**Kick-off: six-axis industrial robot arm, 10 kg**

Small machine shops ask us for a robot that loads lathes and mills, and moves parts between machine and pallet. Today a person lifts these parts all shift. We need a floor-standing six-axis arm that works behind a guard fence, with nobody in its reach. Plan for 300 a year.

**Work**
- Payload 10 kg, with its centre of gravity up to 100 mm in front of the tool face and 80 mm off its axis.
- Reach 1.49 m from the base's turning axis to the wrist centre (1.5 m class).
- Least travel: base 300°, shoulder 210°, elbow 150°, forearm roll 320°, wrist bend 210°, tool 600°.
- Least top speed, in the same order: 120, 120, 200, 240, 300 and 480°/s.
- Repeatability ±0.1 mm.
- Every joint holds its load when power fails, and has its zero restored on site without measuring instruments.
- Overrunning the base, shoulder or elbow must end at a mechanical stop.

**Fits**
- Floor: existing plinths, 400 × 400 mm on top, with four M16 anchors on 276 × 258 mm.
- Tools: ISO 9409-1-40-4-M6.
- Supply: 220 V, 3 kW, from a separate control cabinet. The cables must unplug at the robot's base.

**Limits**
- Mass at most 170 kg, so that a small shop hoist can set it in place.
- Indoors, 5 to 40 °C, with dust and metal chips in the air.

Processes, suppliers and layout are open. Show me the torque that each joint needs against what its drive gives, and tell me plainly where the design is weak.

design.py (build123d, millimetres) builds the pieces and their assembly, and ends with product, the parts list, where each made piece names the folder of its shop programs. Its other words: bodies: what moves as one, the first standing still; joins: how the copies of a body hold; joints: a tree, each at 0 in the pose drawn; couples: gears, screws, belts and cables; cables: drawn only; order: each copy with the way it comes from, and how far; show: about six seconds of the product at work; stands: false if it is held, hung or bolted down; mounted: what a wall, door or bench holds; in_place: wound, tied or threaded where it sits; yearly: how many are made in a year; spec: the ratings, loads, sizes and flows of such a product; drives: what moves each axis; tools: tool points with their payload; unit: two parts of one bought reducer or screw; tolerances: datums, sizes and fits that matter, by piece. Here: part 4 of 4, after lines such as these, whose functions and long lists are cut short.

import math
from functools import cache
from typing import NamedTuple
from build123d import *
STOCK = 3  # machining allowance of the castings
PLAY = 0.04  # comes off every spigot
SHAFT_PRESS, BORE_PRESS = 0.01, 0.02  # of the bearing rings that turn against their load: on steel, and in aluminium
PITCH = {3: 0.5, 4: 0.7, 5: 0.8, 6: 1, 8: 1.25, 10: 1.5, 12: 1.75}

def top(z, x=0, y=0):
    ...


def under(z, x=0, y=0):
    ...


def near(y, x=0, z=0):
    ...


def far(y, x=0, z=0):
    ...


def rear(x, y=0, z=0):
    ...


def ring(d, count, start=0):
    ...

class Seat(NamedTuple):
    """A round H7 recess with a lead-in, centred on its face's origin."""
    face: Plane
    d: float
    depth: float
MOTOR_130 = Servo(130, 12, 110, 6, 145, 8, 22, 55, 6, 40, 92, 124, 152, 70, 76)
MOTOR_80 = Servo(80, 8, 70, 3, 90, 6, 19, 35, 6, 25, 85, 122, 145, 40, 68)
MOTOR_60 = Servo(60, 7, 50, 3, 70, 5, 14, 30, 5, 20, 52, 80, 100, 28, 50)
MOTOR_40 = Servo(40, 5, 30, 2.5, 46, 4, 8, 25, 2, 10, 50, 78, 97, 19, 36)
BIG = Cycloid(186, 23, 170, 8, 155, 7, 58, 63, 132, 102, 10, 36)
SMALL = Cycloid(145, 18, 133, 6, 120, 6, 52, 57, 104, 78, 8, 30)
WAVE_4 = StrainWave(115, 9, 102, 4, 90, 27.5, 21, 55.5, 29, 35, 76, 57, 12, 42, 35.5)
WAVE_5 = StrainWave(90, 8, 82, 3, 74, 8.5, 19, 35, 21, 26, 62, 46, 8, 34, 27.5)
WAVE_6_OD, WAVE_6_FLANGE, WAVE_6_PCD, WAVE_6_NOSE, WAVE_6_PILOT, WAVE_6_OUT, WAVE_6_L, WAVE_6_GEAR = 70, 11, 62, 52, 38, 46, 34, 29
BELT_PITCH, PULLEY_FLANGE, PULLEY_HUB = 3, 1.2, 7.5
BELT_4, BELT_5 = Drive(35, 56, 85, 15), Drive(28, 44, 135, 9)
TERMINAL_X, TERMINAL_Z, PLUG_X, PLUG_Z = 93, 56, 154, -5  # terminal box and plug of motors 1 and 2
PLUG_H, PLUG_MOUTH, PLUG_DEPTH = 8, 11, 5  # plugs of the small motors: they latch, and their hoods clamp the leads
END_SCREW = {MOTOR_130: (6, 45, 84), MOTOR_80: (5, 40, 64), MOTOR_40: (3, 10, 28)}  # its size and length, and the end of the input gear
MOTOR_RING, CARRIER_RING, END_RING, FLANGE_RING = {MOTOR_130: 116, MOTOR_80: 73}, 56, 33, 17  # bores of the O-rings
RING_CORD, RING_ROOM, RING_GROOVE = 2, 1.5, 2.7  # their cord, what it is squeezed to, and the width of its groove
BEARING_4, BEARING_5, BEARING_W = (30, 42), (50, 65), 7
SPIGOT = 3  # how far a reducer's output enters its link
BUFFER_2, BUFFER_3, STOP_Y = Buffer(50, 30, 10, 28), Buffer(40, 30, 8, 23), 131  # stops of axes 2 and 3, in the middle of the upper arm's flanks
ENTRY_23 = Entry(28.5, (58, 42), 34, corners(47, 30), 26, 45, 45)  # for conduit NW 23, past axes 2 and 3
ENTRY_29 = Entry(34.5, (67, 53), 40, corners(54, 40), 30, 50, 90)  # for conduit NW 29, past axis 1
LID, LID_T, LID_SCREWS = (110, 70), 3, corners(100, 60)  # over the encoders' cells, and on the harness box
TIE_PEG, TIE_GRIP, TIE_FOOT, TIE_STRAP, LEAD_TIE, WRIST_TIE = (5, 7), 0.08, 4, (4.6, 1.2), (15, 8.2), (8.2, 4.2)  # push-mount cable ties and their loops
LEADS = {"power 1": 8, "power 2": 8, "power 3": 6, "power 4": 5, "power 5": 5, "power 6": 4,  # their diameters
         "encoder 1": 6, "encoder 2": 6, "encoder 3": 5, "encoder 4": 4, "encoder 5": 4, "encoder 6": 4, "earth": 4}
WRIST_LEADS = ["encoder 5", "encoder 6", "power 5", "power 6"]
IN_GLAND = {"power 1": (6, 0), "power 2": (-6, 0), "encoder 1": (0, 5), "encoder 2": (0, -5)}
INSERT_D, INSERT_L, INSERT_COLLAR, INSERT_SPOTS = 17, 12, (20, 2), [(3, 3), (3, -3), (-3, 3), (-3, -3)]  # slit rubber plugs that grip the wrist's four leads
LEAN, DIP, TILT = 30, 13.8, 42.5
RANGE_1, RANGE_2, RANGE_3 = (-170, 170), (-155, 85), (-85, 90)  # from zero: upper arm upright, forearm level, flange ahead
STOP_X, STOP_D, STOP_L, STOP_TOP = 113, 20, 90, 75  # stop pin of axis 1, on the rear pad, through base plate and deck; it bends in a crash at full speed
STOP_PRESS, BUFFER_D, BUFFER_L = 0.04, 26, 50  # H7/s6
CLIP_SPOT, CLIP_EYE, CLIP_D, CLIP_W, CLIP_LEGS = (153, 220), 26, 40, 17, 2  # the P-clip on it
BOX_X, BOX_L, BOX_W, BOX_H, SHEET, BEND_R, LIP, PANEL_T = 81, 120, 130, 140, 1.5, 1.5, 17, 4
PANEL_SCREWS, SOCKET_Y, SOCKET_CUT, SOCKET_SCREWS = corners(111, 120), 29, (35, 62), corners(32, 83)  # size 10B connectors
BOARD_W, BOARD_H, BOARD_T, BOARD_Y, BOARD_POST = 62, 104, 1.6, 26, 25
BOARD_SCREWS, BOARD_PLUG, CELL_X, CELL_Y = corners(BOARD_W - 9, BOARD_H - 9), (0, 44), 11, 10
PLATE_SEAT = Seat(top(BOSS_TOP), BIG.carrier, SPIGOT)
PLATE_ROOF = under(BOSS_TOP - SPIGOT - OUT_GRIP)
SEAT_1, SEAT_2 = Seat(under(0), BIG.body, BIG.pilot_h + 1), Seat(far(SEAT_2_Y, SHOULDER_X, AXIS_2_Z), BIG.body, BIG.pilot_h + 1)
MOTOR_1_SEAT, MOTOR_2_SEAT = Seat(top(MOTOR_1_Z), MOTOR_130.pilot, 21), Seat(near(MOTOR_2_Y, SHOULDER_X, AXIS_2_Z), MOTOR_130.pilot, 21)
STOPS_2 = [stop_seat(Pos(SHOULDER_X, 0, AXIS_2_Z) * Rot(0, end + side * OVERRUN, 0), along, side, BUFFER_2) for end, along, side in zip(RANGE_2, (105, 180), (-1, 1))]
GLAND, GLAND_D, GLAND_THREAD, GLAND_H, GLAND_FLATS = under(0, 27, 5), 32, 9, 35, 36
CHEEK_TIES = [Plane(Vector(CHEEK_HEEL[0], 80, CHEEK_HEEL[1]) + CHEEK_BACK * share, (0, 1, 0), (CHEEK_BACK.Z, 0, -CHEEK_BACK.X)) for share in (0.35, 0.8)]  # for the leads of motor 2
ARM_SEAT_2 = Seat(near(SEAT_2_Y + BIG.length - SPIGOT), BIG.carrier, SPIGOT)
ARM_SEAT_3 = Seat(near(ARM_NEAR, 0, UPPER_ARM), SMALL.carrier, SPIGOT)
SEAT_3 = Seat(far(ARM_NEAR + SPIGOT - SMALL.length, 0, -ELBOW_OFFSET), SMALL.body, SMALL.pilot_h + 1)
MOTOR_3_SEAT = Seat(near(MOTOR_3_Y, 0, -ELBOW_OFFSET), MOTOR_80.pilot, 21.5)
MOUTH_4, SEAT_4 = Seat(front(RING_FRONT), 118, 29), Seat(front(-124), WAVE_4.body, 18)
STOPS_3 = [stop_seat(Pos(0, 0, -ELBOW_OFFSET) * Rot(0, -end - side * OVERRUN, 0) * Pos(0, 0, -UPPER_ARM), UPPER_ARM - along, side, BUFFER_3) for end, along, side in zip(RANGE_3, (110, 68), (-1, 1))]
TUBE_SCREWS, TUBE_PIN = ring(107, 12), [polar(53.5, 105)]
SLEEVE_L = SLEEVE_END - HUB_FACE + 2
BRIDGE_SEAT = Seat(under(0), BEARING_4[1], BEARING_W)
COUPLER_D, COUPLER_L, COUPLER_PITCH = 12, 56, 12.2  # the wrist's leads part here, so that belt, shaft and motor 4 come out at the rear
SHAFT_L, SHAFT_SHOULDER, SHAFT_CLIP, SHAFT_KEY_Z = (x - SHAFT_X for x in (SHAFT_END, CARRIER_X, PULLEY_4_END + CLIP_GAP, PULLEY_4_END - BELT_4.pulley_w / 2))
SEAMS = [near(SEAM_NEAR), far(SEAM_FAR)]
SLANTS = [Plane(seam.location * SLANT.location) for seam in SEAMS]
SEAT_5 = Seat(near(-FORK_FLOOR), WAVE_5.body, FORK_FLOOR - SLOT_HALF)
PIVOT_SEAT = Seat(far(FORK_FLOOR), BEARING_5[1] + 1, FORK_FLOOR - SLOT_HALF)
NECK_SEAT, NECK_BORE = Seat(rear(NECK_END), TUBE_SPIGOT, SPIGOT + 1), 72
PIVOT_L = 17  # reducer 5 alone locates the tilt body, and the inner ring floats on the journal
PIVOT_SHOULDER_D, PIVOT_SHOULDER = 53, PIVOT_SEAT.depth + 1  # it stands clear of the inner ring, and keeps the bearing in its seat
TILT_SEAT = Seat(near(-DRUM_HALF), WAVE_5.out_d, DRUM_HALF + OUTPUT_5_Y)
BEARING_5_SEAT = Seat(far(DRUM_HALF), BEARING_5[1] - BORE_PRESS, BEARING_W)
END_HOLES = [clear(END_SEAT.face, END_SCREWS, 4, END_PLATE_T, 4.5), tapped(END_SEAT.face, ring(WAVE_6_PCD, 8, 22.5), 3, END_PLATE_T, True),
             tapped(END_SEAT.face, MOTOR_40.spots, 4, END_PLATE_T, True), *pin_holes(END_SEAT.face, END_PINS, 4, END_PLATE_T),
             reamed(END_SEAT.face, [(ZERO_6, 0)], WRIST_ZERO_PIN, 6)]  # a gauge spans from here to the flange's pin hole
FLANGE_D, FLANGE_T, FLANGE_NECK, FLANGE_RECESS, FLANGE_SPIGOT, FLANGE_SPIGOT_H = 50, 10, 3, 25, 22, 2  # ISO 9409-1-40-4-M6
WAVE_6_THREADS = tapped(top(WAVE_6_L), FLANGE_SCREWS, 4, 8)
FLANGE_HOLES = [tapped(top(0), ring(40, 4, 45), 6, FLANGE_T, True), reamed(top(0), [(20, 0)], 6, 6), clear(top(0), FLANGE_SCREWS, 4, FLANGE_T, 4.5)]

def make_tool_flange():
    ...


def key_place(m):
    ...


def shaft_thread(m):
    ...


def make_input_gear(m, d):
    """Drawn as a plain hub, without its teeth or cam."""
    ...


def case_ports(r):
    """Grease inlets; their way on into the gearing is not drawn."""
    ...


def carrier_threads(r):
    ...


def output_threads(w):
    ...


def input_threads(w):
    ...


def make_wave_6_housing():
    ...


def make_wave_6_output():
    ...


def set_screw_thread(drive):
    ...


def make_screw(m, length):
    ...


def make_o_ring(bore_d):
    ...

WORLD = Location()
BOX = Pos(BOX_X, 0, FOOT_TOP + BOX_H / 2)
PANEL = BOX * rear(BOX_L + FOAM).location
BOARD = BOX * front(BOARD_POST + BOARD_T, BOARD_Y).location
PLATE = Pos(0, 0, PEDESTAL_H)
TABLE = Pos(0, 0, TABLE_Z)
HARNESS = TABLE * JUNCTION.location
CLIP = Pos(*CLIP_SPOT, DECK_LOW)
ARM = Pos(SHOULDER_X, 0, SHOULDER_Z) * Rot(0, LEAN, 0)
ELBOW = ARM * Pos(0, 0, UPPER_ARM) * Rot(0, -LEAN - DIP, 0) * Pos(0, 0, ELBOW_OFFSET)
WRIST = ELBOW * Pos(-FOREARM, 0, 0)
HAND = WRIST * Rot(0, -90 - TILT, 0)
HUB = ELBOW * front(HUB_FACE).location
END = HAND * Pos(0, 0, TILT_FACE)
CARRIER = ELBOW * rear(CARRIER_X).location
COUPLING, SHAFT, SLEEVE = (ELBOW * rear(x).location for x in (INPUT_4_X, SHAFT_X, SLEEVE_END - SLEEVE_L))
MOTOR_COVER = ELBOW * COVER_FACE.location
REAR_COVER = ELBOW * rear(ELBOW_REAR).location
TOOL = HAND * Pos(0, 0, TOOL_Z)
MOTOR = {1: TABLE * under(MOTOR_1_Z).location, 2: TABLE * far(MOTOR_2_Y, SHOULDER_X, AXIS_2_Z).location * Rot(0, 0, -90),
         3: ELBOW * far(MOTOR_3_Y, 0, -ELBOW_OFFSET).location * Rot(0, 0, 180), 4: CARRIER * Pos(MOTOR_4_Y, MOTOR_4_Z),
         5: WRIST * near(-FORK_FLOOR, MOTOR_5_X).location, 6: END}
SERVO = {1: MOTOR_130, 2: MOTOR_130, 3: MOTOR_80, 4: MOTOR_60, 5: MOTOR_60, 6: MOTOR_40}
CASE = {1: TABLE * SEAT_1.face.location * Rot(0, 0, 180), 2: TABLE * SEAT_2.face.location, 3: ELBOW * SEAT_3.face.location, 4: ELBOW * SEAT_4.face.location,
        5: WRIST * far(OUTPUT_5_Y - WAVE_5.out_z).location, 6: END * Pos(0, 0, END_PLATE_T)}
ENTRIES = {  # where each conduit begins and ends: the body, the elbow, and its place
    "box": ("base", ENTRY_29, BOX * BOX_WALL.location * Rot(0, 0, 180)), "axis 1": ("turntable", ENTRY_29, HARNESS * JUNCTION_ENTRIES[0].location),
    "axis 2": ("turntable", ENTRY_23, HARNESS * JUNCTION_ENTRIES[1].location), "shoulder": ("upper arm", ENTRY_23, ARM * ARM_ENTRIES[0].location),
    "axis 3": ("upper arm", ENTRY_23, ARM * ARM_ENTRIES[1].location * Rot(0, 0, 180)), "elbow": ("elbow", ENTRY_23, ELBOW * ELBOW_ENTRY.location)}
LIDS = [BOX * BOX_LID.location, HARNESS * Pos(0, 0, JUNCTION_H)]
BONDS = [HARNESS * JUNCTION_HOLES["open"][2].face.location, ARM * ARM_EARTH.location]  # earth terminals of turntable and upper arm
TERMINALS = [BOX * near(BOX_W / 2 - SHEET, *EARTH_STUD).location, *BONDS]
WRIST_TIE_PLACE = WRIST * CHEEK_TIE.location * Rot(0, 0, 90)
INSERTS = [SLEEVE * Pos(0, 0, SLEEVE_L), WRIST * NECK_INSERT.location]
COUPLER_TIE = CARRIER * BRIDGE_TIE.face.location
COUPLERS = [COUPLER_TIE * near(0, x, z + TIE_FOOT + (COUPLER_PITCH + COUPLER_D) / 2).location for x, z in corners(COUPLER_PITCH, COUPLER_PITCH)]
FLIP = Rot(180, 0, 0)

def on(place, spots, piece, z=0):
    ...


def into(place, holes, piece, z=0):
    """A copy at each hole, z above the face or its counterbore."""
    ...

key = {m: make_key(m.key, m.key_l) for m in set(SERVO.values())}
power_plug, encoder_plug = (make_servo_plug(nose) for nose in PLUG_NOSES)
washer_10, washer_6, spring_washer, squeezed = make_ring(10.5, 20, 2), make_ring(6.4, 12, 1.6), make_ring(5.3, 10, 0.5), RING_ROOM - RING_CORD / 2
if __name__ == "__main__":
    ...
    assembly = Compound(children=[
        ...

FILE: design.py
        MOTOR[6] * MOTOR_40.sockets[1].location * encoder_plug,  # Motor 40 encoder plug-1
        END * Pos(0, 0, squeezed) * make_o_ring(END_RING),  # End plate O-ring-1
        CASE[6] * Pos(0, 0, -SPIGOT - RING_ROOM / 2) * make_o_ring(END_RING),  # End plate O-ring-2
        TOOL * Pos(0, 0, -FLANGE_T - FLANGE_SPIGOT_H - RING_ROOM / 2) * make_o_ring(FLANGE_RING),  # Tool flange O-ring-1
        MOTOR[6] * key_place(MOTOR_40) * key[MOTOR_40],  # Motor 40 key-1
        *on(MOTOR[6] * FLIP, MOTOR_40.spots, make_screw(4, 12), MOTOR_40.flange),  # Motor 40 screw
        MOTOR[6] * Pos(0, 0, END_SCREW[MOTOR_40][2]) * make_screw(*END_SCREW[MOTOR_40][:2]),  # Motor 40 end screw-1
        CASE[6] * make_wave_6_housing(),  # Reducer 6 housing-1
        CASE[6] * make_wave_6_output(),  # Reducer 6 output-1
        MOTOR[6] * make_input_gear(MOTOR_40, WAVE_6_GEAR),  # Reducer 6 wave generator-1
        *into(END, END_HOLES[1], make_screw(3, 20), WAVE_6_FLANGE),  # Reducer 6 screw
        TOOL * make_tool_flange(),  # Tool flange-1
        *into(TOOL, FLANGE_HOLES[2], make_screw(4, 12)),  # Tool flange screw
    ])


ORANGE, BLACK, GREY, MOTOR_GREY = "#ff5020 paint", "#2c2c2e paint", "#7d7d83 paint", "#484848 paint"


def point(place, x=0, y=0, z=0):
    return [round(v, 3) for v in (place * Pos(x, y, z)).position]


def way(place, x=0, y=0, z=1):
    return [round(v, 5) for v in ((place * Pos(x, y, z)).position - place.position).normalized()]


def copies(name, first, last=None):
    """copies("Pin", 4) are Pin-1 to Pin-4, and copies("Pin", 5, 8) the next four."""
    return [f"{name}-{k}" for k in (range(first, last + 1) if last else range(1, first + 1))]


def each(k, *names):
    return [f"{name}-{k}" for name in names]


def threads(*patterns):
    return [{"male": False, "d": h.d, "pitch": h.pitch, "from": point(h.face.location, *spot), "to": point(h.face.location, *spot, -h.depth)} for h in patterns for spot in h.spots]


def made(name, material, finish):
    return {name: {"folder": name.lower().replace(" ", "_"), "material": material, "finish": finish}}


def unit(name, material, finish, grams, *holes, **more):
    return {"bought": name, "material": material, "finish": finish, "grams": grams, **({"threads": threads(*holes)} if holes else {}), **more}


def with_stud(entry, d, pitch, length):
    """A bought part whose male thread points down from its origin."""
    return {**entry, "threads": [{"male": True, "d": d, "pitch": pitch, "from": [0, 0, 0], "to": [0, 0, -length]}]}


def servo(m, name, grams):
    """grams: stator, brake, encoder and rotor."""
    stem = f"Motor {m.frame}"
    plugs = {"plug": (MOTOR_GREY, 60)} if m is MOTOR_130 else {"plug": ("black plastic", 4), "encoder plug": ("grey plastic", 3)}
    return {f"{stem} stator": unit(name, "electrical steel M400-50A", MOTOR_GREY, grams[0]), f"{stem} brake": unit(name, "mild steel S235", MOTOR_GREY, grams[1]),
            f"{stem} encoder": unit(name, "aluminium A380", MOTOR_GREY, grams[2]), f"{stem} rotor": unit(name, "steel C45", "bright steel", grams[3], *[shaft_thread(m)] if m in END_SCREW else []),
            **{f"{stem} {plug}": unit(name, "PA6-GF30", *looks) for plug, looks in plugs.items()},
            f"{stem} key": unit(f"motor shaft key, DIN 6885 form A, {m.key} x {m.key} x {m.key_l}", "steel C45", "bright steel", round(0.0075 * m.key ** 2 * m.key_l, 1))}


def cycloid(stem, r, name, grams):
    return {f"{stem} case": unit(name, "alloy steel", ORANGE, grams[0], *case_ports(r)), f"{stem} carrier": unit(name, "alloy steel", "bright steel", grams[1], carrier_threads(r)),
            f"{stem} input gear": unit(name, "case-hardening steel 16MnCr5", "bright steel", grams[2]), f"{stem} lip seal": unit(name, "rubber NBR", "black rubber", grams[3])}


def strain_wave(stem, w, name, grams):
    return {f"{stem} housing": unit(name, "alloy steel", "grey steel", grams[0]), f"{stem} output": unit(name, "bearing steel", "bright steel", grams[1], output_threads(w)),
            f"{stem} wave generator": unit(name, "alloy steel", "bright steel", grams[2], input_threads(w))}


def bearing(stem, size, load, grams):
    return {f"{stem} {side} ring": unit(f"thin section bearing {size[0]} x {size[1]} x {BEARING_W}, radial, sealed, {load} kN", "bearing steel", "ground steel", grams) for side in ("outer", "inner")}


def motor(frame, k, *more):
    return each(k, *[f"Motor {frame} {part}" for part in ("stator", "brake", "encoder", "plug", *["encoder plug"] * (frame < MOTOR_130.frame), *more)])


def put(names, place=None, direction=(0, 0, 1), travel=0):
    names = [names] if isinstance(names, str) else names
    return {"put": names, **({"from": way(place, *direction), "travel": travel} if place else {})}


def lead(names, place, *moves):
    """Puts it in by straight moves, given from its place outward."""
    return {"put": [names] if isinstance(names, str) else names, "path": [[round(v, 2) for v in (place * Pos(*move)).position - place.position] for move in moves]}


def group(name, *steps):
    return {"group": name, "steps": list(steps)}


def entry_steps(name, copy, first_screw):
    place = ENTRIES[name][2]
    return [put(copy, place, Z, 20), put(copies("Harness elbow screw", first_screw, first_screw + 3), place, Z, 70)]


def lid_steps(k):
    return [put(names, LIDS[k - 1], Z, 15) for names in (f"Lid gasket-{k}", f"Box lid-{k}", copies("Lid screw", 4 * k - 3, 4 * k))]


def earth_steps(k, travel):
    return [put(c, BONDS[k - 1], Z, travel) for c in (*each(k + 1, "Earth terminal", "Earth spring washer"), f"Earth screw-{k}")]


def skin(face, d, depth):
    return point(face.location, d / 2, 0, -depth / 2)


def fits(*seats, more=()):
    """Seats are H7; the first and its face are the datums."""
    return {"general": "ISO 2768-mK", "datums": [point(seats[0].face.location, seats[0].d / 2 + 2), skin(*seats[0])],
            "features": [*[{"at": skin(*seat), "size": "H7", "ra": 1.6} for seat in seats], *more]}


def bearing_fit(seat, size, position=0):
    return {"at": skin(*seat), "size": size, "ra": 0.8, **({"position": position} if position else {})}


def hinge(name, on_body, moves, place, axis, limits=None):
    return {"name": name, "type": "hinge", "on": on_body, "moves": moves, "at": point(place), "axis": way(place, *axis), **({"range": [round(a, 1) for a in limits]} if limits else {})}


X, Y, Z, BACK_X, BACK_Y, BACK_Z = (1, 0, 0), (0, 1, 0), (0, 0, 1), (-1, 0, 0), (0, -1, 0), (0, 0, -1)
# Cap screws are class 12.9. Those with no spring washer, and the set screws, go in with medium thread-locker.
SCREWS = {"M3x8": ["Board screw", "Axis 5 pulley screw", "Bearing screw"], "M3x10": ["Drive shaft screw", "Wrist cover screw", "Motor 40 end screw"], "M3x14": ["Reducer 5 screw"], "M3x20": ["Reducer 6 screw"],
          "M4x10": ["Connector screw", "Panel screw", "Lid screw", "Pivot sleeve screw"], "M4x12": ["Motor plate screw", "Motor 40 screw", "Tool flange screw"], "M4x14": ["Hub screw"],
          "M4x16": ["Reducer 4 screw", "Tilt body screw", "End plate screw"], "M5x8": ["Earth screw"], "M5x12": ["Harness elbow screw", "Bracket screw", "Motor 60 screw"],
          "M5x16": ["Tube screw", "Rear cover screw"], "M5x20": ["Box screw"], "M5x40": ["Motor 80 end screw"], "M5x65": ["Motor cover screw"], "M6x10": ["Conduit clip screw"],
          "M6x20": ["Motor 80 screw", "Motor carrier screw"], "M6x25": ["Bearing bridge screw"], "M6x30": ["Case screw M6"], "M6x45": ["Motor 130 end screw"],
          "M8x25": ["Motor 130 screw", "Index block screw", "Harness plate screw", "Harness box screw"], "M8x30": ["Carrier screw M8"], "M8x35": ["Case screw M8"], "M10x35": ["Carrier screw M10"], "M10x45": ["Base bolt"]}
SERVO_130 = "AC servo motor, 130 frame, 220 V, 1.5 kW, 6 N m at 2500 rpm, 3000 rpm at most, with shaft seal, thermal protector, 24 V brake 12 N m and multi-turn absolute encoder"
REDUCER_6 = "strain wave reducer, compact unit 17, 50 to 1, 16 N m, with crossed roller bearing"
FOLD = LEAN + DIP  # how far the forearm stands below square to the upper arm

# The drives, the 24 V supply and the stop circuit stand in the cabinet, which reaches the robot by the two connectors of the box.
# Rails: 220 V three-phase from each axis's own drive. Axes 1 and 2: 6 A (18 A peak) in 1.5 mm2, on 40 A poles. Axis 3: 4 A (12 A) in 0.75 mm2, each phase on two 10 A poles.
#        Axes 4 to 6: 1.7 A (5 A) in 0.3 mm2, on one 10 A pole, and for 5 and 6 through a 7 A coupler.
#        24 V, 3.2 A for the six brakes, each from its drive's brake output, as a pair in its motor's power lead, on the other ten 10 A poles: six outputs, and four shared returns.
#        5 V, 0.15 A for each encoder from its drive, with the data pair, the thermal protector and the 3.6 V of the battery board, which keeps the count of turns.
#        The stop buttons of pendant and cabinet drop the drives' contactor and the brake outputs.
#        The earth runs in every power lead, and by wires of its own to the stud of the box, the harness box on the turntable, and the upper arm.
# Ways: connectors > conduit of axis 1 > harness box > its gland > motors 1 and 2; harness box > conduit of axis 2 > upper arm > conduit of axis 3 > motors 3 and 4, and the couplers
#       > sleeve of axis 4 > motor 5, and through the pivot sleeve of axis 5 > motor 6. Up to motors 1 to 4 and the couplers the leads run uncut. They fill 46 % of the first conduit's
#       bore of 29, and 36 % of the others' 23; inside the conduits they are not drawn
FINISH = {"power": "orange rubber", "encoder": "green rubber", "earth": "green-yellow rubber"}
BLACK_SHEATH = "black rubber"  # of the conduits, and of what runs in the open
IN_INSERT_29 = ["power 1", "encoder 1", "power 3", "power 4", "power 6", "encoder 3", "power 5", "earth", "encoder 2", "power 2", "encoder 4", "encoder 6", "encoder 5"]
IN_INSERT_23 = ["encoder 4", "power 3", "encoder 6", "power 4", "power 6", "encoder 3", "power 5", "encoder 5", "earth"]
IN_CONNECTOR_BOX = {  # each with a loop, so that the panel can be drawn out
    "power 1": [(45, -25, 18), (37, -10, 19)], "power 2": [(65, -11, 17), (56, 6, 19)], "power 3": [(53, -27, 10), (49, 6, 23)], "power 4": [(52, -10, 22), (51, 4, 29)],
    "power 5": [(53, -25, 0), (77, 48, 9)], "power 6": [(60, -20, 0), (79, 29, 24)], "encoder 1": [(53, -36, -26), (18, -40, 28)], "encoder 2": [(55, -27, -45), (24, -34, -9)],
    "encoder 3": [(52, -29, -23), (36, -30, 28)], "encoder 4": [(65, -5, -28), (57, -14, -13)], "encoder 5": [(64, -23, -15), (47, -18, -8)], "encoder 6": [(67, 10, -37), (57, -7, -14)],
    "earth": [(64, -30, -18), (45, -18, -14)]}
TO_STUD, FROM_CELLS, ON_TO_ARM = [(87, -9, -41), (98, 37, -56)], [(4, -1, 28), (19, -17, 20), (40, -25, -15), (77, 1, -40)], [(12, -15, 40), (-4, -9, 60)]
IN_HARNESS_BOX = {  # from one conduit to the next
    "power 3": [(-26, -5, 47)], "power 4": [(-34, 7, 52)], "power 5": [(-36, 2, 31)], "power 6": [(-38, 10, 40)], "encoder 3": [(-37, 7, 34)], "encoder 4": [(-31, -6, 40)], "encoder 5": [(-32, -4, 34)],
    "encoder 6": [(-31, 5, 47)], "earth": [(4, -4, 15)]}
TO_BASE_MOTORS = {  # in the harness box, beyond its gland, and beyond the ties
    "power 1": ([(29, 12, 30)], [(83, 114, 29), (147, 64, 16), (152, 48, 21)]), "power 2": ([(18, 13, 30)], [(55, 91, 39)], [(-69, 85, 202), (-134, 76, 263)]),
    "encoder 1": ([(26, 1, 22)], [(81, 82, 45), (71, 61, 117)]), "encoder 2": ([(25, 17, 25)], [(78, 95, 32)], [(-46, 62, 193), (-82, 3, 223)])}
IN_UPPER_ARM = {  # along its far wall
    "power 3": [(18, 121, 269), (18, 121, 398)], "power 4": [(28, 118, 274), (29, 122, 396)], "power 5": [(17, 129, 274), (16, 130, 396)], "power 6": [(36, 142, 270), (37, 124, 397)],
    "encoder 3": [(24, 129, 272), (21, 128, 399)], "encoder 4": [(9, 121, 274), (9, 120, 396)], "encoder 5": [(11, 126, 274), (11, 126, 396)], "encoder 6": [(23, 123, 268), (24, 123, 397)],
    "earth": [(44, 139, 210), (45, 127, 210)]}
IN_ELBOW = {  # clear of the drive shaft
    "power 3": [(-41, 39, 11), (-72, 28, -49), (-44, -8, -95), (-46, -60, -121)], "power 4": [(-3, 25, -23)], "power 5": [(-19, 48, 42)], "power 6": [(-11, 75, 32)],
    "encoder 3": [(-46, 39, 18), (-78, 15, -43), (-59, -8, -111), (-53, -44, -119), (-49, -104, -114)], "encoder 4": [(-32, 28, 3)], "encoder 5": [(-25, 58, 38)], "encoder 6": [(-19, 66, 24)]}
TO_WRIST_MOTORS = {  # under the rear cover, in the tube, in the fork, and on each side of the pivot sleeve
    "power 5": ([(107, 23, 20), (110, 7, 10)], [(355, -14, 22)], [(187, 1, 22)]),
    "power 6": ([(114, 11, 1)], [(355, -12, -12)], [(184, 13, 27), (155, 37, 38), (104, 54, 18)], [(37, 57, -11)], [(8, 35, 4)]),
    "encoder 5": ([(110, 14, 9)], [(355, 18, 20)], [(185, 24, 30), (181, 32, 27)]),
    "encoder 6": ([(116, 16, 14)], [(355, 20, -8)], [(182, 27, 24), (148, 54, 32), (107, 56, 23)], [(38, 71, -10)], [(-13, 44, 10)])}
LOOP_1 = [(155, 133, 253)], [(284, 440, 200), (299, 480, 188)], [(190, 714, 239), (12, 558, 364)]  # 1.4 m of conduit: up to the clip, then free
LOOP_2 = [(-150, 360, -21), (-116, 520, -22)], [(122, 524, 105), (113, 497, 126)]  # 0.9 m of conduit, free between its elbows
LOOP_3 = [(6, 274, 639)], [(6, 262, -126)]


def via(body, place, spots):
    return [(body, (place * Pos(*spot)).position, None) for spot in spots]


def straight(body, place, *heights):
    """Stations at which a lead runs down a place's z."""
    return [(body, (place * Pos(0, 0, z)).position, -Vector(way(place))) for z in heights]


def cable(d, finish, start, stations, end):
    """start and end are a body and the face that the cable leaves; between them it runs through the stations."""
    stops, through = [(start[0], start[1].position, Vector(way(start[1]))), *stations, (end[0], end[1].position, -Vector(way(end[1])))], []
    for k, (body, at, heading) in enumerate(stops):
        if heading is None:
            behind, ahead = at - stops[k - 1][1], stops[k + 1][1] - at
            heading = (behind.normalized() * ahead.length + ahead.normalized() * behind.length).normalized()
        through.append([body, [round(v, 2) for v in at], [round(v, 4) for v in heading]])
    return {"d": d, "finish": finish, "through": through}


def wire(name, *route, finish=None):
    return cable(LEADS[name], finish or FINISH[name.split()[0]], *route)


def mouth(entry):
    body, elbow, place = ENTRIES[entry]
    return body, place * elbow.knee.offset(elbow.reach).location


def root(entry, name):
    """Where a lead leaves an elbow's insert; the pattern at one end of a conduit mirrors that at the other."""
    body, elbow, place = ENTRIES[entry]
    x, y = (ring(26, 9) + ring(9, 4))[IN_INSERT_29.index(name)] if elbow is ENTRY_29 else (ring(18, 8) + [(0, 0)])[IN_INSERT_23.index(name)]
    return body, place * under(0, x * (-1) ** list(ENTRIES).index(entry), y).location


def pins(kind, k):
    """The k-th bunch of contacts behind a connector."""
    return "base", PANEL * under(PANEL_T - 12, SOCKET_Y * (1 if kind == "encoder" else -1) + 6 * (-1) ** k, 27 - 6.5 * k).location


def panel_end(name):
    return pins(name, 7) if name == "earth" else pins(name[:-2], int(name[-1]))


def socket(name):
    k, encoder = int(name[-1]), name.startswith("encoder")
    m, body = SERVO[k], ("turntable", "turntable", "elbow", "elbow", "forearm", "tilt body")[k - 1]
    if m is not MOTOR_130:
        return body, MOTOR[k] * (m.sockets[encoder].location * rear(PLUG_MOUTH, 0, PLUG_H / 2).location)
    return body, MOTOR[k] * ((near(-12, 70, 14 - m.brake_end), far(12, 70, 14 - m.brake_end))[k - 1] if encoder else top(PLUG_Z, PLUG_X)).location


def terminal(k):
    return ("base", "turntable", "upper arm")[k], TERMINALS[k] * rear(18, 0, 3).location


def coupler(name, side):
    return "elbow", COUPLERS[WRIST_LEADS.index(name)] * (top(COUPLER_L / 2) if side == "rear" else under(-COUPLER_L / 2)).location


def gland(name):
    return HARNESS * GLAND.location * Pos(*IN_GLAND[name])


def tied(body, tie, loop, name):
    """Along a tie's y; power and encoder lead lie side by side in its loop."""
    x = (loop[0] - LEADS[name]) / 2 * (1 if name.startswith("power") else -1)
    return straight(body, tie * near(0, x, TIE_FOOT + loop[1] / 2).location, 0)


def to_base_motor(name, inside, outside, *beyond):
    ties = [station for face in CHEEK_TIES for station in tied("turntable", TABLE * face.location, LEAD_TIE, name)] + via("turntable", TABLE, *beyond) if beyond else []
    stations = via("turntable", HARNESS, inside) + straight("turntable", gland(name) * FLIP, GLAND_THREAD, -GLAND_H) + via("turntable", TABLE, outside) + ties
    return wire(name, root("axis 1", name), stations, socket(name), finish=BLACK_SHEATH)


def to_wrist_motor(name, dome, tube, fork, *beyond):
    """Both inserts grip it; between them it lies slack, and twists with axis 4."""
    sleeve, neck = (insert * Pos(*INSERT_SPOTS[WRIST_LEADS.index(name)]) for insert in INSERTS)
    stations = (via("elbow", ELBOW, dome) + straight("elbow", sleeve, INSERT_COLLAR[1], -SLEEVE_L) + via("forearm", WRIST, tube) + straight("forearm", neck, INSERT_COLLAR[1], -INSERT_L) + via("forearm", WRIST, fork))
    if beyond:
        stations += tied("forearm", WRIST_TIE_PLACE, WRIST_TIE, name) + via("forearm", WRIST, beyond[0]) + via("tilt body", HAND, beyond[1])
    return wire(name, coupler(name, "rear"), stations, socket(name))


CABLES = [
    *[wire(name, panel_end(name), via("base", BOX, spots), root("box", name)) for name, spots in IN_CONNECTOR_BOX.items()],
    wire("earth", pins("earth", 8), via("base", BOX, TO_STUD), terminal(0)),
    cable(3, BLACK_SHEATH, ("base", BOARD * top(BOARD_T + 7, *BOARD_PLUG).location), via("base", BOX, FROM_CELLS), pins("encoder", 7)),
    cable(ENTRY_29.conduit, BLACK_SHEATH, mouth("box"),
          via("base", WORLD, LOOP_1[0]) + straight("base", CLIP * near(0, 0, CLIP_D / 2).location, 0) + via("base", WORLD, LOOP_1[1]) + via("turntable", WORLD, LOOP_1[2]), mouth("axis 1")),
    *[to_base_motor(name, *spots) for name, spots in TO_BASE_MOTORS.items()],
    *[wire(name, root("axis 1", name), via("turntable", HARNESS, spots), terminal(1) if name == "earth" else root("axis 2", name)) for name, spots in IN_HARNESS_BOX.items()],
    wire("earth", terminal(1), via("turntable", HARNESS, ON_TO_ARM), root("axis 2", "earth")),
    cable(ENTRY_23.conduit, BLACK_SHEATH, mouth("axis 2"), via("turntable", TABLE, LOOP_2[0]) + via("upper arm", ARM, LOOP_2[1]), mouth("shoulder")),
    *[wire(name, root("shoulder", name), via("upper arm", ARM, spots), terminal(2) if name == "earth" else root("axis 3", name)) for name, spots in IN_UPPER_ARM.items()],
    cable(ENTRY_23.conduit, BLACK_SHEATH, mouth("axis 3"), via("upper arm", ARM, LOOP_3[0]) + via("elbow", ELBOW, LOOP_3[1]), mouth("elbow")),
    *[wire(name, root("elbow", name), via("elbow", ELBOW, spots), coupler(name, "front") if name in WRIST_LEADS else socket(name)) for name, spots in IN_ELBOW.items()],
    *[to_wrist_motor(name, *spots) for name, spots in TO_WRIST_MOTORS.items()],
]

product = {
    "name": "Six-axis industrial robot arm, 10 kg, 1.5 m reach",
    "yearly": 300,
    "pieces": {
        **made("Pedestal", "cast iron", BLACK), **made("Base plate", "cast iron", GREY), **made("Turntable", "ductile iron", ORANGE),
        **{k: v for name in ("Upper arm", "Elbow housing", "Motor cover", "Rear cover", "Forearm tube", "Wrist fork", "Wrist cover", "Tilt body") for k, v in made(name, "aluminium A356", ORANGE).items()},
        **made("Connector box", "steel DC01", GREY), **made("Connector panel", "mild steel S235", GREY), **made("Cable bracket", "structural steel S355", GREY),
        **{k: v for name in ("Motor plate", "Motor carrier", "Harness plate") for k, v in made(name, "mild steel S235", "zinc steel").items()},
        **made("Motor cover gasket", "rubber NBR", "black rubber"), **made("Rear cover gasket", "rubber NBR", "black rubber"), **made("Wrist gasket", "rubber NBR", "black rubber"),

        **made("Index block", "alloy steel 42CrMo4", "zinc steel"), **made("Stop pin", "alloy steel 42CrMo4", "ground steel"), **made("Bearing bridge", "aluminium 6061-T6", "aluminium"), **made("End plate", "aluminium 6061-T6", ORANGE),
        **made("Forearm hub", "aluminium 6061-T6", ORANGE), **made("Cable sleeve", "mild steel S235", "zinc steel"), **made("Drive shaft", "steel C45", "blackened steel"),
        **made("Pivot sleeve", "aluminium 7075-T6", "aluminium"), **made("Tool flange", "steel C45", "blackened steel"), **made("Battery board", "FR4", "green"),
        **made("Harness box", "aluminium 6061-T6", GREY), **made("Box lid", "structural steel S355", GREY), **made("Lid gasket", "foam", "black rubber"), **made("Panel gasket", "foam", "black rubber"),
        **made("Sleeve bracket", "structural steel S355", "zinc steel"), **made("Coupling hub", "steel C45", "blackened steel"), **made("Box rim", "steel DC01", GREY),
        **servo(MOTOR_130, SERVO_130, (5000, 1500, 250, 1750)),
        **servo(MOTOR_80, "AC servo motor, 80 frame, 220 V, 750 W, 2.39 N m at 3000 rpm, 4500 rpm at most, with shaft seal, 24 V brake 4 N m and multi-turn absolute encoder", (1700, 700, 100, 600)),
        **servo(MOTOR_60, "AC servo motor, 60 frame, 220 V, 200 W, 0.64 N m at 3000 rpm, 5000 rpm at most, with 24 V brake 1.3 N m and multi-turn absolute encoder", (620, 380, 50, 200)),
        **servo(MOTOR_40, "AC servo motor, 40 frame, 220 V, 100 W, 0.32 N m at 3000 rpm, 5000 rpm at most, with shaft seal, 24 V brake 0.35 N m and multi-turn absolute encoder", (320, 190, 30, 90)),
        **cycloid("Large reducer", BIG, "two-stage cycloidal reducer, size 60, 121 to 1, 600 N m, with angular contact main bearings 2000 N m", (3200, 5600, 420, 50)),
        **cycloid("Small reducer", SMALL, "two-stage cycloidal reducer, size 20, 105 to 1, 167 N m, with angular contact main bearings 880 N m", (1500, 3000, 220, 30)),
        **strain_wave("Reducer 4", WAVE_4, "strain wave reducer, hollow-shaft unit size 25, 50 to 1, 39 N m, bore 29, with crossed roller bearing 258 N m", (1428, 420, 200)),
        **strain_wave("Reducer 5", WAVE_5, "strain wave reducer, flat hollow-shaft unit size 20, 50 to 1, 25 N m, bore 21, with crossed roller bearing", (520, 276, 80)),
        "Reducer 6 housing": unit(REDUCER_6, "alloy steel", "#5a5c5e steel", 290), "Reducer 6 output": unit(REDUCER_6, "bearing steel", "grey steel", 250, WAVE_6_THREADS),
        "Reducer 6 wave generator": unit(REDUCER_6, "alloy steel", "bright steel", 70),
        **bearing("Shaft bearing", BEARING_4, 2.9, 12), **bearing("Pivot bearing", BEARING_5, 6.1, 25),
        **{f"Motor {k} pulley": unit(f"timing pulley HTD 3M, {d.small} teeth, {d.width} mm belt, bore 14, keyway", "aluminium 6061", "aluminium", grams, set_screw_thread(d)) for k, d, grams in ((4, BELT_4, 42), (5, BELT_5, 22))},
        "Axis 4 pulley": unit("timing pulley HTD 3M, 56 teeth, 15 mm belt, unflanged, bore 30, keyway", "aluminium 6061", "aluminium", 72),
        "Axis 5 pulley": unit("timing pulley HTD 3M, 44 teeth, 9 mm belt, unflanged, centring recess 34", "aluminium 6061", "aluminium", 18),
        **{f"Axis {k} belt": unit(f"timing belt HTD 3M, 3 mm pitch, {d.width} wide, endless, {BELT_PITCH * d.teeth} long, {d.teeth} teeth", "rubber", "black rubber", 8, flexible=True) for k, d in ((4, BELT_4), (5, BELT_5))},
        "Power connector": unit("heavy-duty bulkhead connector, size 10B, modular pin insert with coding pins, 400 V, 6 poles of 40 A, 25 of 10 A and earth, two levers", "aluminium A380", "#626268 paint", 210),
        "Encoder connector": unit("heavy-duty bulkhead connector, size 10B, socket insert with coding bushes, 42 poles, shielded, 50 V, two levers", "aluminium A380", "#626268 paint", 210),
        **{name: unit(f"flanged conduit elbow, {entry.angle} degrees, for corrugated conduit NW {size}, with flange gasket and strain relief insert", "aluminium A380", "#6e7076 paint", grams)
           for name, entry, size, grams in (("Base elbow", ENTRY_29, 29, 190), ("Harness elbow", ENTRY_23, 23, 120))},
        "Conduit clip": unit("rubber-lined P-clip DIN 3016, for 35 mm, M6 eye", "mild steel S235", "zinc steel", 22),
        "Cable gland": with_stud(unit("cable gland M32x1.5 with O-ring and four-hole seal insert, 2 x 8 and 2 x 6 mm", "PA6", "black plastic", 32), GLAND_D, 1.5, GLAND_THREAD),
        "Cable insert": unit("slit strain relief grommet for a 17 mm hole, four leads of 4 to 5 mm", "TPE", "black rubber", 3),
        **{name: unit(f"push-mount cable tie, 4.6 wide, {length} long, for a 5 mm hole", "PA6", "black plastic", grams) for name, length, grams in (("Lead tie", 100, 1), ("Wrist tie", 100, 1), ("Coupler tie", 150, 1.5))},
        "Power coupler": unit("push-pull cable plug and socket, size 1B, key A, 6 poles, 250 V 7 A", "brass C360", "chrome", 24),
        "Encoder coupler": unit("push-pull cable plug and socket, size 1B, key G, 8 poles, shielded, 50 V", "brass C360", "chrome", 24),
        "Buffer": unit(f"polyurethane buffer sleeve for a {STOP_D} mm pin, {BUFFER_D} x {BUFFER_L}, 90 Shore A", "TPU", "black rubber", 13),
        **{name: with_stud(unit(f"polyurethane stop buffer {b.d} x {b.height}, 90 Shore A, on a steel plate with stud M{b.stud} x {b.stud_l}", "TPU", "black rubber", grams), b.stud, PITCH[b.stud], b.stud_l)
           for name, b, grams in (("Shoulder buffer", BUFFER_2, 110), ("Elbow buffer", BUFFER_3, 70))},
        "Sleeve bush": unit("flanged composite plain bush, PTFE-lined, 20 x 23 x 11.5, flange 30", "mild steel S235", "tin", 12),
        "Grease plug": with_stud(unit("taper screw plug M10x1 to DIN 906, hexagon socket 5, with thread sealant", "mild steel S235", "zinc steel", 4), 10, 1, 8),
        "Grease nipple": with_stud(unit("grease nipple M10x1 to DIN 71412 A", "free-cutting steel 11SMnPb30", "blackened steel", 6), 10, 1, 5.5),
        "Bearing washer": unit("large washer ISO7093 M3, 9 x 0.8", "mild steel S235", "zinc steel", 0.35),
        "Drive shaft key": unit("shaft key, DIN 6885 form A, 4 x 4 x 16", "steel C45", "bright steel", 2),
        "Pulley circlip": unit("shaft circlip DIN 471 30 x 1.5, groove 28.6 x 1.6", "spring steel", "blackened steel", 3.3, flexible=True),
        "Earth terminal": unit("ring terminal M5, for one or two wires of 2.5 mm2, crimped", "copper", "tin", 1.5),
        **{name: {"bought": size} for name, size in (
            ("Clinch nut M4", "CLINCH M4"), ("Clinch nut M5", "CLINCH M5"), ("Board standoff", "STANDOFF M3x25"), ("Earth stud", "STUD M5x12"), ("Earth nut", "ISO4032 M5"), ("Bracket spring washer", "DIN137 M5"),
            ("Earth spring washer", "DIN137 M5"), ("Carrier washer M10", "ISO7089 M10"), ("Carrier washer M8", "ISO7089 M8"), ("Motor carrier washer", "ISO7089 M6"), ("Blanking screw", "ISO4026 M4x6"),
            ("Base washer", "ISO7089 M10"), ("Motor plate washer", "ISO7089 M4"), ("Dowel 6", "ISO2338 6x16"), ("Dowel 4", "ISO2338 4x12"), ("Pulley set screw", "ISO4026 M4x6"),
            ("Large case O-ring", "ORING 152x2"), ("Small case O-ring", "ORING 117x2"), ("Carrier O-ring", "ORING 56x2"), ("Motor 130 O-ring", "ORING 116x2"), ("Motor 80 O-ring", "ORING 73x2"),
            ("End plate O-ring", "ORING 33x2"), ("Tool flange O-ring", "ORING 17x2"))},
        **{name: {"bought": f"ISO4762 {size}", "finish": "blackened steel"} for size, names in SCREWS.items() for name in names},
    },
    "bodies": {
        "base": ["Pedestal-1"],
        "turntable": each(1, "Turntable", "Index block", "Cable bracket", "Harness box", "Harness elbow", "Cable gland", "Earth screw") + each(2, "Earth terminal", "Earth spring washer", "Base elbow", "Lid gasket", "Box lid")
        + [c for name in ("Index block screw", "Bracket screw", "Bracket spring washer", "Harness box screw", "Lead tie", "Shoulder buffer", "Grease nipple") for c in copies(name, 2)]
        + copies("Harness elbow screw", 5, 12) + copies("Lid screw", 5, 8) + copies("Case screw M8", 32) + copies("Grease plug", 4, 5) + copies("Motor 130 screw", 8)
        + [name for k in (1, 2) for name in motor(130, k, "O-ring") + each(k, "Large reducer case", "Large reducer lip seal", "Large case O-ring")],
        "upper arm": ["Upper arm-1", "Large reducer carrier-2", "Small reducer carrier-1", "Earth screw-2"] + each(3, "Earth terminal", "Earth spring washer") + copies("Carrier screw M10", 9, 16) + copies("Carrier screw M8", 8)
        + copies("Dowel 6", 3, 4) + copies("Carrier washer M10", 8) + copies("Carrier washer M8", 8) + copies("Grease plug", 2, 3) + copies("Carrier O-ring", 2, 3) + copies("Harness elbow", 2, 3) + copies("Harness elbow screw", 13, 20),
        "elbow": each(1, "Elbow housing", "Small reducer case", "Small reducer lip seal", "Small case O-ring", "Motor cover", "Motor cover gasket", "Rear cover", "Rear cover gasket", "Motor carrier", "Bearing bridge",
                      "Axis 4 belt", "Shaft bearing outer ring", "Reducer 4 housing", "Sleeve bracket", "Cable sleeve", "Cable insert", "Coupler tie") + motor(80, 1, "O-ring") + motor(60, 1)
        + ["Harness elbow-4", "Grease plug-6"] + copies("Harness elbow screw", 21, 24) + copies("Case screw M6", 16) + copies("Reducer 4 screw", 12) + copies("Dowel 6", 5, 6)
        + [c for name in ("Motor 80 screw", "Motor cover screw", "Rear cover screw", "Motor 60 screw") for c in copies(name, 4)]
        + [c for name in ("Motor carrier washer", "Motor carrier screw", "Bearing bridge screw", "Bearing washer", "Bearing screw", "Blanking screw", "Elbow buffer", "Power coupler", "Encoder coupler") for c in copies(name, 2)],
        "forearm": each(1, "Forearm tube", "Forearm hub", "Reducer 4 output", "Sleeve bush", "Wrist fork", "Wrist tie", "Motor plate", "Reducer 5 housing", "Axis 5 belt", "Pivot sleeve", "Pivot bearing inner ring")
        + motor(60, 2) + ["Cable insert-2"] + copies("Hub screw", 12) + copies("Tube screw", 24) + copies("Dowel 4", 2) + copies("Reducer 5 screw", 12) + copies("Wrist gasket", 2) + copies("Wrist cover", 2)
        + copies("Wrist cover screw", 10) + copies("Motor 60 screw", 5, 8) + [c for name in ("Motor plate washer", "Motor plate screw", "Pivot sleeve screw") for c in copies(name, 4)],
        "tilt body": each(1, "Tilt body", "Reducer 5 output", "Pivot bearing outer ring", "End plate", "Reducer 6 housing") + motor(40, 1) + copies("Tilt body screw", 8) + copies("End plate screw", 4)
        + copies("Motor 40 screw", 4) + copies("Reducer 6 screw", 8) + copies("Dowel 4", 3, 4) + copies("End plate O-ring", 2),
        "flange": each(1, "Tool flange", "Reducer 6 output", "Tool flange O-ring") + copies("Tool flange screw", 6),
        **{f"rotor {k}": each(k, "Motor 130 rotor", "Motor 130 key", "Motor 130 end screw", "Large reducer input gear") for k in (1, 2)},
        "rotor 3": each(1, "Motor 80 rotor", "Motor 80 key", "Motor 80 end screw", "Small reducer input gear"),
        **{f"rotor {k + 3}": each(k, "Motor 60 rotor", "Motor 60 key", "Pulley set screw") + [f"Motor {k + 3} pulley-1"] for k in (1, 2)},
        "rotor 6": each(1, "Motor 40 rotor", "Motor 40 key", "Motor 40 end screw", "Reducer 6 wave generator"),
        "input 4": each(1, "Reducer 4 wave generator", "Coupling hub", "Drive shaft", "Drive shaft key", "Axis 4 pulley", "Pulley circlip", "Shaft bearing inner ring") + copies("Drive shaft screw", 6) + copies("Dowel 4", 5, 6),
        "input 5": each(1, "Reducer 5 wave generator", "Axis 5 pulley") + copies("Axis 5 pulley screw", 6),
    },
    "joins": [
        *[[c, "Connector box-1", "press"] for c in copies("Clinch nut M4", 8) + copies("Clinch nut M5", 8) + copies("Board standoff", 4) + ["Earth stud-1"]],
        *[[f"Dowel 6-{k}", f"{name}-1", "press"] for k, name in enumerate(("Pedestal", "Base plate", "Upper arm", "Upper arm", "Elbow housing", "Elbow housing"), 1)],
        *[[f"Dowel 4-{k}", f"{name}-1", "press"] for k, name in enumerate(("Forearm hub", "Wrist fork", "Tilt body", "Tilt body", "Coupling hub", "Coupling hub"), 1)],
        *[[f"{inner}-1", f"{outer}-1", "press"] for inner, outer in (("Stop pin", "Base plate"), ("Buffer", "Stop pin"), ("Shaft bearing inner ring", "Drive shaft"), ("Pivot bearing outer ring", "Tilt body"),
                                                                     ("Sleeve bush", "Forearm hub"), ("Cable insert", "Cable sleeve"), ("Coupler tie", "Bearing bridge"), ("Wrist tie", "Wrist fork"))],
        ["Cable insert-2", "Wrist fork-1", "press"], *[[c, "Turntable-1", "press"] for c in copies("Lead tie", 2)],
        *[[c, "Coupler tie-1", "tie"] for c in copies("Power coupler", 2) + copies("Encoder coupler", 2)],
        *[[c, "Connector box-1", "weld"] for c in copies("Box rim", 2)], ["Cable sleeve-1", "Sleeve bracket-1", "weld"], ["Pulley circlip-1", "Drive shaft-1", "snap"],
    ],
    "joints": [
        hinge("axis 1", "base", "turntable", TABLE, Z, RANGE_1),
        hinge("axis 2", "turntable", "upper arm", CASE[2], Z, [end - LEAN for end in RANGE_2]),
        hinge("axis 3", "upper arm", "elbow", CASE[3], Z, [end + FOLD for end in RANGE_3]),
        hinge("axis 4", "elbow", "forearm", CASE[4], Z, (-180, 180)),  # the wrist's cables twist in sleeve and tube, and bear half a turn each way
        hinge("axis 5", "forearm", "tilt body", WRIST, Y, (TILT - 120, TILT + 120)),
        hinge("axis 6", "tilt body", "flange", CASE[6], Z, (-360, 360)),
        *[hinge(f"rotor {k}", body, f"rotor {k}", MOTOR[k], Z) for k, body in enumerate(("turntable", "turntable", "elbow", "elbow", "forearm", "tilt body"), 1)],
        hinge("input 4", "elbow", "input 4", CASE[4], Z), hinge("input 5", "forearm", "input 5", CASE[5], Z),
    ],
    "couples": [
        {"follows": "rotor 1", "drive": "axis 1", "ratio": 121, "between": each(1, "Large reducer input gear", "Large reducer carrier"), "unit": True},
        {"follows": "rotor 2", "drive": "axis 2", "ratio": 121, "between": each(2, "Large reducer input gear", "Large reducer carrier"), "unit": True},
        {"follows": "rotor 3", "drive": "axis 3", "ratio": -105, "between": each(1, "Small reducer input gear", "Small reducer carrier"), "unit": True},
        *[{"follows": f"input {k}", "drive": f"axis {k}", "ratio": -50, "between": each(1, f"Reducer {k} wave generator", f"Reducer {k} output"), "unit": True} for k in (4, 5)],
        *[{"follows": f"rotor {k}", "drive": f"input {k}", "between": each(1, f"Motor {k} pulley", f"Axis {k} pulley"), "belt": f"Axis {k} belt-1"} for k in (4, 5)],
        {"follows": "rotor 6", "drive": "axis 6", "ratio": -50, "between": each(1, "Reducer 6 wave generator", "Reducer 6 output"), "unit": True},
    ],
    # The motor's torque reaches the joint at 80 % through a cycloidal and 70 % through a strain wave reducer; where the reducer bears less, its rating stands.
    "drives": [{"joint": f"axis {k}", "by": each(n, f"Motor {SERVO[k].frame} stator", f"Motor {SERVO[k].frame} rotor"), "rated": rated, "peak": peak, "speed": speed, "brake": True}
               for k, n, rated, peak, speed in ((1, 1, 580, 1200, 138), (2, 2, 580, 1200, 138), (3, 1, 167, 410, 223), (4, 1, 35, 98, 270), (5, 2, 25, 56, 337), (6, 1, 11, 33, 540))],
    "tolerances": {"Base plate": fits(PLATE_SEAT), "Turntable": fits(SEAT_1, SEAT_2, MOTOR_1_SEAT, MOTOR_2_SEAT), "Upper arm": fits(ARM_SEAT_2, ARM_SEAT_3),
                   "Elbow housing": fits(SEAT_3, SEAT_4, MOTOR_3_SEAT), "Wrist fork": fits(SEAT_5, NECK_SEAT, more=[{"at": skin(*PIVOT_SEAT), "size": "H7", "ra": 1.6, "position": 0.03}]),
                   "Tilt body": fits(TILT_SEAT, more=[bearing_fit(BEARING_5_SEAT, "H6", 0.02)]), "Bearing bridge": fits(BRIDGE_SEAT),
                   "Drive shaft": {"general": "ISO 2768-mK", "features": [bearing_fit(Seat(top(SHAFT_SHOULDER + BEARING_W), BEARING_4[0] + SHAFT_PRESS, BEARING_W), "js6")]},
                   "Pivot sleeve": {"general": "ISO 2768-mK", "features": [bearing_fit(Seat(top(-PIVOT_SHOULDER), BEARING_5[0] - PLAY / 2, PIVOT_L - PIVOT_SHOULDER), "js6"),
                                                                           {"at": skin(Plane.XY, PIVOT_SEAT.d - PLAY, PIVOT_SEAT.depth), "size": "js7"}]}},
    "tools": [{"on": "Tool flange-1", "at": point(TOOL), "payload_kg": 10}],
    "cables": CABLES,
    # The input gears and wave generator 6 are screwed to their motors on the bench and go in with them; here they go in with their reducers
    # The belts are endless: each is slipped over its unflanged pulley and tensioned by sliding the motor, not wound
    # The harness is drawn in as the links go together. Reducers 1 to 3 are filled through their ports at the end, and 4 to 6 come greased for life; none of this has a step here
    "order": [
        group("connector box", put("Connector box-1"), put(copies("Box rim", 2), BOX, X, 10),
              *[lead(c, BOX, (-5, 0, 0), (0, -y / 2, -z / 2), (20, 0, 0)) for c, (y, z) in zip(copies("Clinch nut M4", 4), [(-y, z) for y, z in PANEL_SCREWS])],
              *[lead(c, BOX, (15, 0, 0), (0, -y, -z / 2), (BOX_L, 0, 0)) for c, (z, y) in zip(copies("Clinch nut M4", 5, 8), [(z, BOARD_Y - y) for z, y in LID_SCREWS])],
              lead(copies("Clinch nut M5", 4), BOX, (0, 0, 15), (BOX_L, 0, 0)), lead(copies("Clinch nut M5", 5, 8), BOX, (0, -30, 0), (BOX_L, 0, 0)),
              put(copies("Board standoff", 4), BOX, BACK_X, BOARD_POST + 5), put("Earth stud-1", BOX, Y, 15), lead("Battery board-1", BOX, (20, 0, 0), (0, -BOARD_Y, 4), (BOX_L, 0, 0)),
              put(copies("Board screw", 4), BOX, X, BOX_L), *[lead(c, BOX, (0, -30, 0), (BOX_L, 0, 0)) for c in each(1, "Earth terminal", "Earth spring washer", "Earth nut")],
              *entry_steps("box", "Base elbow-1", 1),
              group("panel", put("Connector panel-1"), put(each(1, "Power connector", "Encoder connector"), BOX, X, 20), put(copies("Connector screw", 8), BOX, X, 10)),
              put("Panel gasket-1", BOX, X, 10), put("@panel", BOX, X, 20), put(copies("Panel screw", 4), BOX, X, 12), *lid_steps(1)),
        group("pedestal", put("Pedestal-1"), put("Harness plate-1", WORLD, BACK_Z, 10), put(copies("Harness plate screw", 2), WORLD, BACK_Z, 30),
              put("Conduit clip-1", WORLD, Z, 10), put("Conduit clip screw-1", WORLD, Z, 45),
              put("@connector box", WORLD, X, 160), put(copies("Box screw", 4), WORLD, BACK_Z, 30), put("Dowel 6-1", WORLD, Z, 20)),
        *[step for k in (1, 2) for step in (
            group(f"reducer {k}", put(each(k, "Large reducer case", "Large reducer carrier", "Large reducer lip seal", "Large reducer input gear")),
                  put(f"Large case O-ring-{k}", CASE[k], BACK_Z, 10), put(f"Carrier O-ring-{k}", CASE[k], Z, 10),
                  *[put(c, CASE[k] * port.face.location, Z, 12) for c, port in zip((copies("Grease plug", 4, 5), copies("Grease nipple", 2))[k - 1], case_ports(BIG))]),
            group(f"motor {k}", put(motor(130, k, "rotor")), put(f"Motor 130 key-{k}", MOTOR[k], X, 10), put(f"Motor 130 O-ring-{k}", MOTOR[k], Z, 60)))],
        group("base plate", put("Base plate-1"), put("Dowel 6-2", WORLD, Z, 20), put("Grease plug-1", WORLD, BACK_Z, 25), put("Stop pin-1", WORLD, Z, 45), put("Buffer-1", WORLD, Z, 55)),
        group("harness box", put("Harness box-1"), put("Cable gland-1", HARNESS, BACK_Z, 15), *entry_steps("axis 1", "Base elbow-2", 5), *entry_steps("axis 2", "Harness elbow-1", 9), *earth_steps(1, 70)),
        group("turntable", put("Turntable-1"), put("@reducer 1", CASE[1], Z, 60), put(copies("Case screw M8", 16), CASE[1], Z, 40),
              put("Index block-1", WORLD, BACK_Z, 20), put(copies("Index block screw", 2), WORLD, Z, 30), put("Cable bracket-1", WORLD, Z, 20),
              put(copies("Bracket spring washer", 2), WORLD, Z, 30), put(copies("Bracket screw", 2), WORLD, Z, 30),
              *[put(c, TABLE * face.location, Z, 10) for c, face in zip(copies("Lead tie", 2), CHEEK_TIES)],
              put("@motor 1", WORLD, Z, 180), put(copies("Motor 130 screw", 4), WORLD, Z, 130), put("Motor 130 end screw-1", WORLD, BACK_Z, 90)),
        group("axis 1", put("@pedestal"), put("@base plate", WORLD, Z, 40), put(copies("Base washer", 4), WORLD, Z, 20), put(copies("Base bolt", 4), WORLD, Z, 50),
              put("@turntable", WORLD, Z, 60),  # its screws go in through the hole in the foot
              *[lead(c, PLATE * PLATE_ROOF.location, (0, 0, 60), (-x / 2, -y / 2, 0), (0, 0, 290)) for c, (x, y) in zip(copies("Carrier screw M10", 8), BIG.out_spots)]),
        put("@axis 1"),
        put("@reducer 2", WORLD, Y, 100), put(copies("Case screw M8", 17, 32), WORLD, Y, 40),
        put("@motor 2", WORLD, BACK_Y, 120), put(copies("Motor 130 screw", 5, 8), WORLD, BACK_Y, 130), put("Motor 130 end screw-2", WORLD, Y, 70),
        *[put(c, TABLE * seat.location, Z, 35) for c, seat in zip(copies("Shoulder buffer", 2), STOPS_2)],
        put("@harness box", WORLD, Y, 40), put(copies("Harness box screw", 2), WORLD, Y, 80), *lid_steps(2),
        group("upper arm", put("Upper arm-1"), put(copies("Dowel 6", 3, 4), ARM, BACK_Y, 50), put(copies("Grease plug", 2, 3), ARM, Y, 80), *earth_steps(2, 70),
              *entry_steps("shoulder", "Harness elbow-2", 13), *entry_steps("axis 3", "Harness elbow-3", 17)),
        put("@upper arm", WORLD, Y, 70), put(copies("Carrier washer M10", 8), WORLD, Y, 50), put(copies("Carrier screw M10", 9, 16), WORLD, Y, 70),

        group("reducer 3", put(each(1, "Small reducer case", "Small reducer carrier", "Small reducer lip seal", "Small reducer input gear")),
              put("Small case O-ring-1", CASE[3], BACK_Z, 10), put("Carrier O-ring-3", CASE[3], Z, 10)),
        group("motor 3", put(motor(80, 1, "rotor")), put("Motor 80 key-1", MOTOR[3], X, 10), put("Motor 80 O-ring-1", MOTOR[3], Z, 40)),
        *[group(f"motor {k + 3}", put(motor(60, k, "rotor")), put(f"Motor 60 key-{k}", MOTOR[k + 3], X, 10), put(f"Motor {k + 3} pulley-1", MOTOR[k + 3], Z, 30),
                put(f"Pulley set screw-{k}", MOTOR[k + 3], BACK_X, 10)) for k in (1, 2)],
        group("drive 4", put("Motor carrier-1"), put("@motor 4", CARRIER, BACK_Z, 40), put(copies("Motor 60 screw", 4), CARRIER, BACK_Z, 110)),
        group("shaft 4", put("Drive shaft-1"), put(each(1, "Shaft bearing outer ring", "Shaft bearing inner ring"), SHAFT, Z, 40), put("Bearing bridge-1", SHAFT, Z, 40),
              put(copies("Bearing washer", 2), SHAFT, BACK_Z, 10), put(copies("Bearing screw", 2), SHAFT, BACK_Z, 15), put("Drive shaft key-1", SHAFT, X, 10),
              put("Axis 4 pulley-1", SHAFT, Z, 30), put("Pulley circlip-1", SHAFT, Z, 10), put("Coupler tie-1", COUPLER_TIE, Z, 10)),
        group("reducer 4", put(each(1, "Reducer 4 housing", "Reducer 4 output", "Reducer 4 wave generator")),
              put("Coupling hub-1", SHAFT, Z, 10), put(copies("Drive shaft screw", 6), SHAFT, Z, 15), put(copies("Dowel 4", 5, 6), SHAFT, Z, 12)),
        group("hub", put("Forearm hub-1"), put("Sleeve bush-1", HUB, Z, 15), put("Dowel 4-1", HUB, Z, 15)),
        group("sleeve", put("Sleeve bracket-1"), put("Cable sleeve-1", SLEEVE, BACK_Z, 40), put("Cable insert-1", SLEEVE, Z, 15)),
        group("elbow", put("Elbow housing-1"), *[put(c, ELBOW * seat.location, Z, 30) for c, seat in zip(copies("Elbow buffer", 2), STOPS_3)], put("Grease plug-6", ELBOW, X, 15),
              put(copies("Blanking screw", 2), ELBOW, Z, 25), put("@reducer 3", ELBOW, Y, 120), put(copies("Case screw M6", 16), ELBOW, Y, 70),
              put("@motor 3", ELBOW, BACK_Y, 120), put(copies("Motor 80 screw", 4), ELBOW, BACK_Y, 130), put("Motor 80 end screw-1", ELBOW, Y, 70),
              put("@reducer 4", ELBOW, BACK_X, 90), put(copies("Reducer 4 screw", 12), ELBOW, BACK_X, 45), put("@hub", ELBOW, BACK_X, 20), put(copies("Hub screw", 12), ELBOW, BACK_X, 20),
              # What follows goes in at the rear, and comes out there again with the forearm in place
              lead("@drive 4", ELBOW, (STOCK + 0.5, 0, 0), (0, 0, 35), (170, 0, 0)),
              put(copies("Motor carrier washer", 2), ELBOW, X, 50), put(copies("Motor carrier screw", 2), ELBOW, X, 70), put(copies("Dowel 6", 5, 6), ELBOW, X, 70),
              put("@shaft 4", ELBOW, X, 180), {"put": ["Axis 4 belt-1"], "in_place": "wound"}, put("@sleeve", ELBOW, X, 260), put(copies("Bearing bridge screw", 2), ELBOW, X, 70),
              *[put(c, ELBOW, X, 80) for c in copies("Encoder coupler", 2) + copies("Power coupler", 2)], *entry_steps("elbow", "Harness elbow-4", 21)),
        put("@elbow", WORLD, BACK_Y, 60), put(copies("Carrier washer M8", 8), WORLD, Y, 70), put(copies("Carrier screw M8", 8), WORLD, Y, 100),

        group("motor 6", put(motor(40, 1, "rotor")), put("Motor 40 key-1", MOTOR[6], X, 10)),
        group("drive 6", put("End plate-1"), put("End plate O-ring-1", END, BACK_Z, 10), put("@motor 6", END, BACK_Z, 30), put(copies("Motor 40 screw", 4), END, BACK_Z, 100), put("End plate O-ring-2", END, Z, 25),
              put(each(1, "Reducer 6 housing", "Reducer 6 output", "Reducer 6 wave generator"), END, Z, 30), put(copies("Reducer 6 screw", 8), END, Z, 40), put("Motor 40 end screw-1", END, Z, 30),
              put("Tool flange O-ring-1", END, Z, 10), put("Tool flange-1", END, Z, 10), put(copies("Tool flange screw", 6), END, Z, 20)),
        group("drive 5", put("Motor plate-1"), put("@motor 5", MOTOR[5], BACK_Z, 40), put(copies("Motor 60 screw", 5, 8), MOTOR[5], BACK_Z, 110)),
        group("tilt body", put("Tilt body-1"), put(copies("Dowel 4", 3, 4), HAND, Z, 15)),
        group("wrist", put("Wrist fork-1"), put("Dowel 4-2", WRIST, X, 15), put("Cable insert-2", WRIST, X, 25), put("Wrist tie-1", WRIST, Y, 25), put("@tilt body", WRIST, BACK_X, 140),
              put(each(1, "Reducer 5 housing", "Reducer 5 output", "Reducer 5 wave generator"), WRIST, BACK_Y, 50), put(copies("Reducer 5 screw", 12), WRIST, BACK_Y, 40),
              put(copies("Tilt body screw", 8), WRIST, Y, 110), put(each(1, "Pivot bearing outer ring", "Pivot bearing inner ring"), WRIST, Y, 40),
              put("Pivot sleeve-1", WRIST, Y, 40), put(copies("Pivot sleeve screw", 4), WRIST, Y, 25), put("@drive 6", END, Z, 110), put(copies("End plate screw", 4), END, Z, 25),
              put("Axis 5 pulley-1", WRIST, BACK_Y, 20), put(copies("Axis 5 pulley screw", 6), WRIST, BACK_Y, 15), put("@drive 5", WRIST, BACK_Y, 140),
              put(copies("Motor plate washer", 4), WRIST, BACK_Y, 30), put(copies("Motor plate screw", 4), WRIST, BACK_Y, 40), {"put": ["Axis 5 belt-1"], "in_place": "wound"}),
        put("Forearm tube-1", HUB, Z, 20), *[lead(c, HUB, (0, 0, 20), (x / 2, y / 2, 0)) for c, (x, y) in zip(copies("Tube screw", 12), TUBE_SCREWS)],
        put("@wrist", HUB, Z, 20), *[lead(c, WRIST * NECK_SEAT.face.location, (0, 0, 20), (x / 2, y / 2, 0)) for c, (x, y) in zip(copies("Tube screw", 13, 24), TUBE_SCREWS)],

        *[step for k, seam, slant in zip((1, 2), SEAMS, SLANTS) for step in (
            put(f"Wrist gasket-{k}", WRIST * seam.location, Z, 30), put(f"Wrist cover-{k}", WRIST * seam.location, Z, 30),
            put(copies("Wrist cover screw", 5 * k - 4, 5 * k - 2), WRIST * seam.location, Z, 15), put(copies("Wrist cover screw", 5 * k - 1, 5 * k), WRIST * slant.location, Z, 15))],
        put("Rear cover gasket-1", REAR_COVER, Z, 10), put("Rear cover-1", REAR_COVER, Z, 20), put(copies("Rear cover screw", 4), REAR_COVER, Z, 20),
        put("Motor cover gasket-1", MOTOR_COVER, Z, 90), put("Motor cover-1", MOTOR_COVER, Z, 90), put(copies("Motor cover screw", 4), MOTOR_COVER, Z, 100),
    ],
    "show": [
        {"move": {"axis 2": -65, "axis 3": 40, "axis 5": -15}, "seconds": 1.2},
        {"move": {"axis 2": -30, "axis 3": 45, "axis 5": -30}, "seconds": 0.7},
        {"move": {"axis 1": 100, "axis 4": 90, "axis 5": 90, "axis 6": 200}, "seconds": 1.3},
        {"move": {"axis 2": -70, "axis 3": 35, "axis 4": 0, "axis 5": -5, "axis 6": 360}, "seconds": 1.1},
        {"move": {"axis 1": -75, "axis 2": -15, "axis 3": 30, "axis 4": -90, "axis 5": 60, "axis 6": 0}, "seconds": 1.6},
        {"move": {f"axis {k}": 0 for k in range(1, 7)}, "seconds": 1},
    ],
    "stands": False,
    "mounted": ["Pedestal-1"],
    "spec": {"grams": 150000, "volts": 220, "watts": 3000},
}
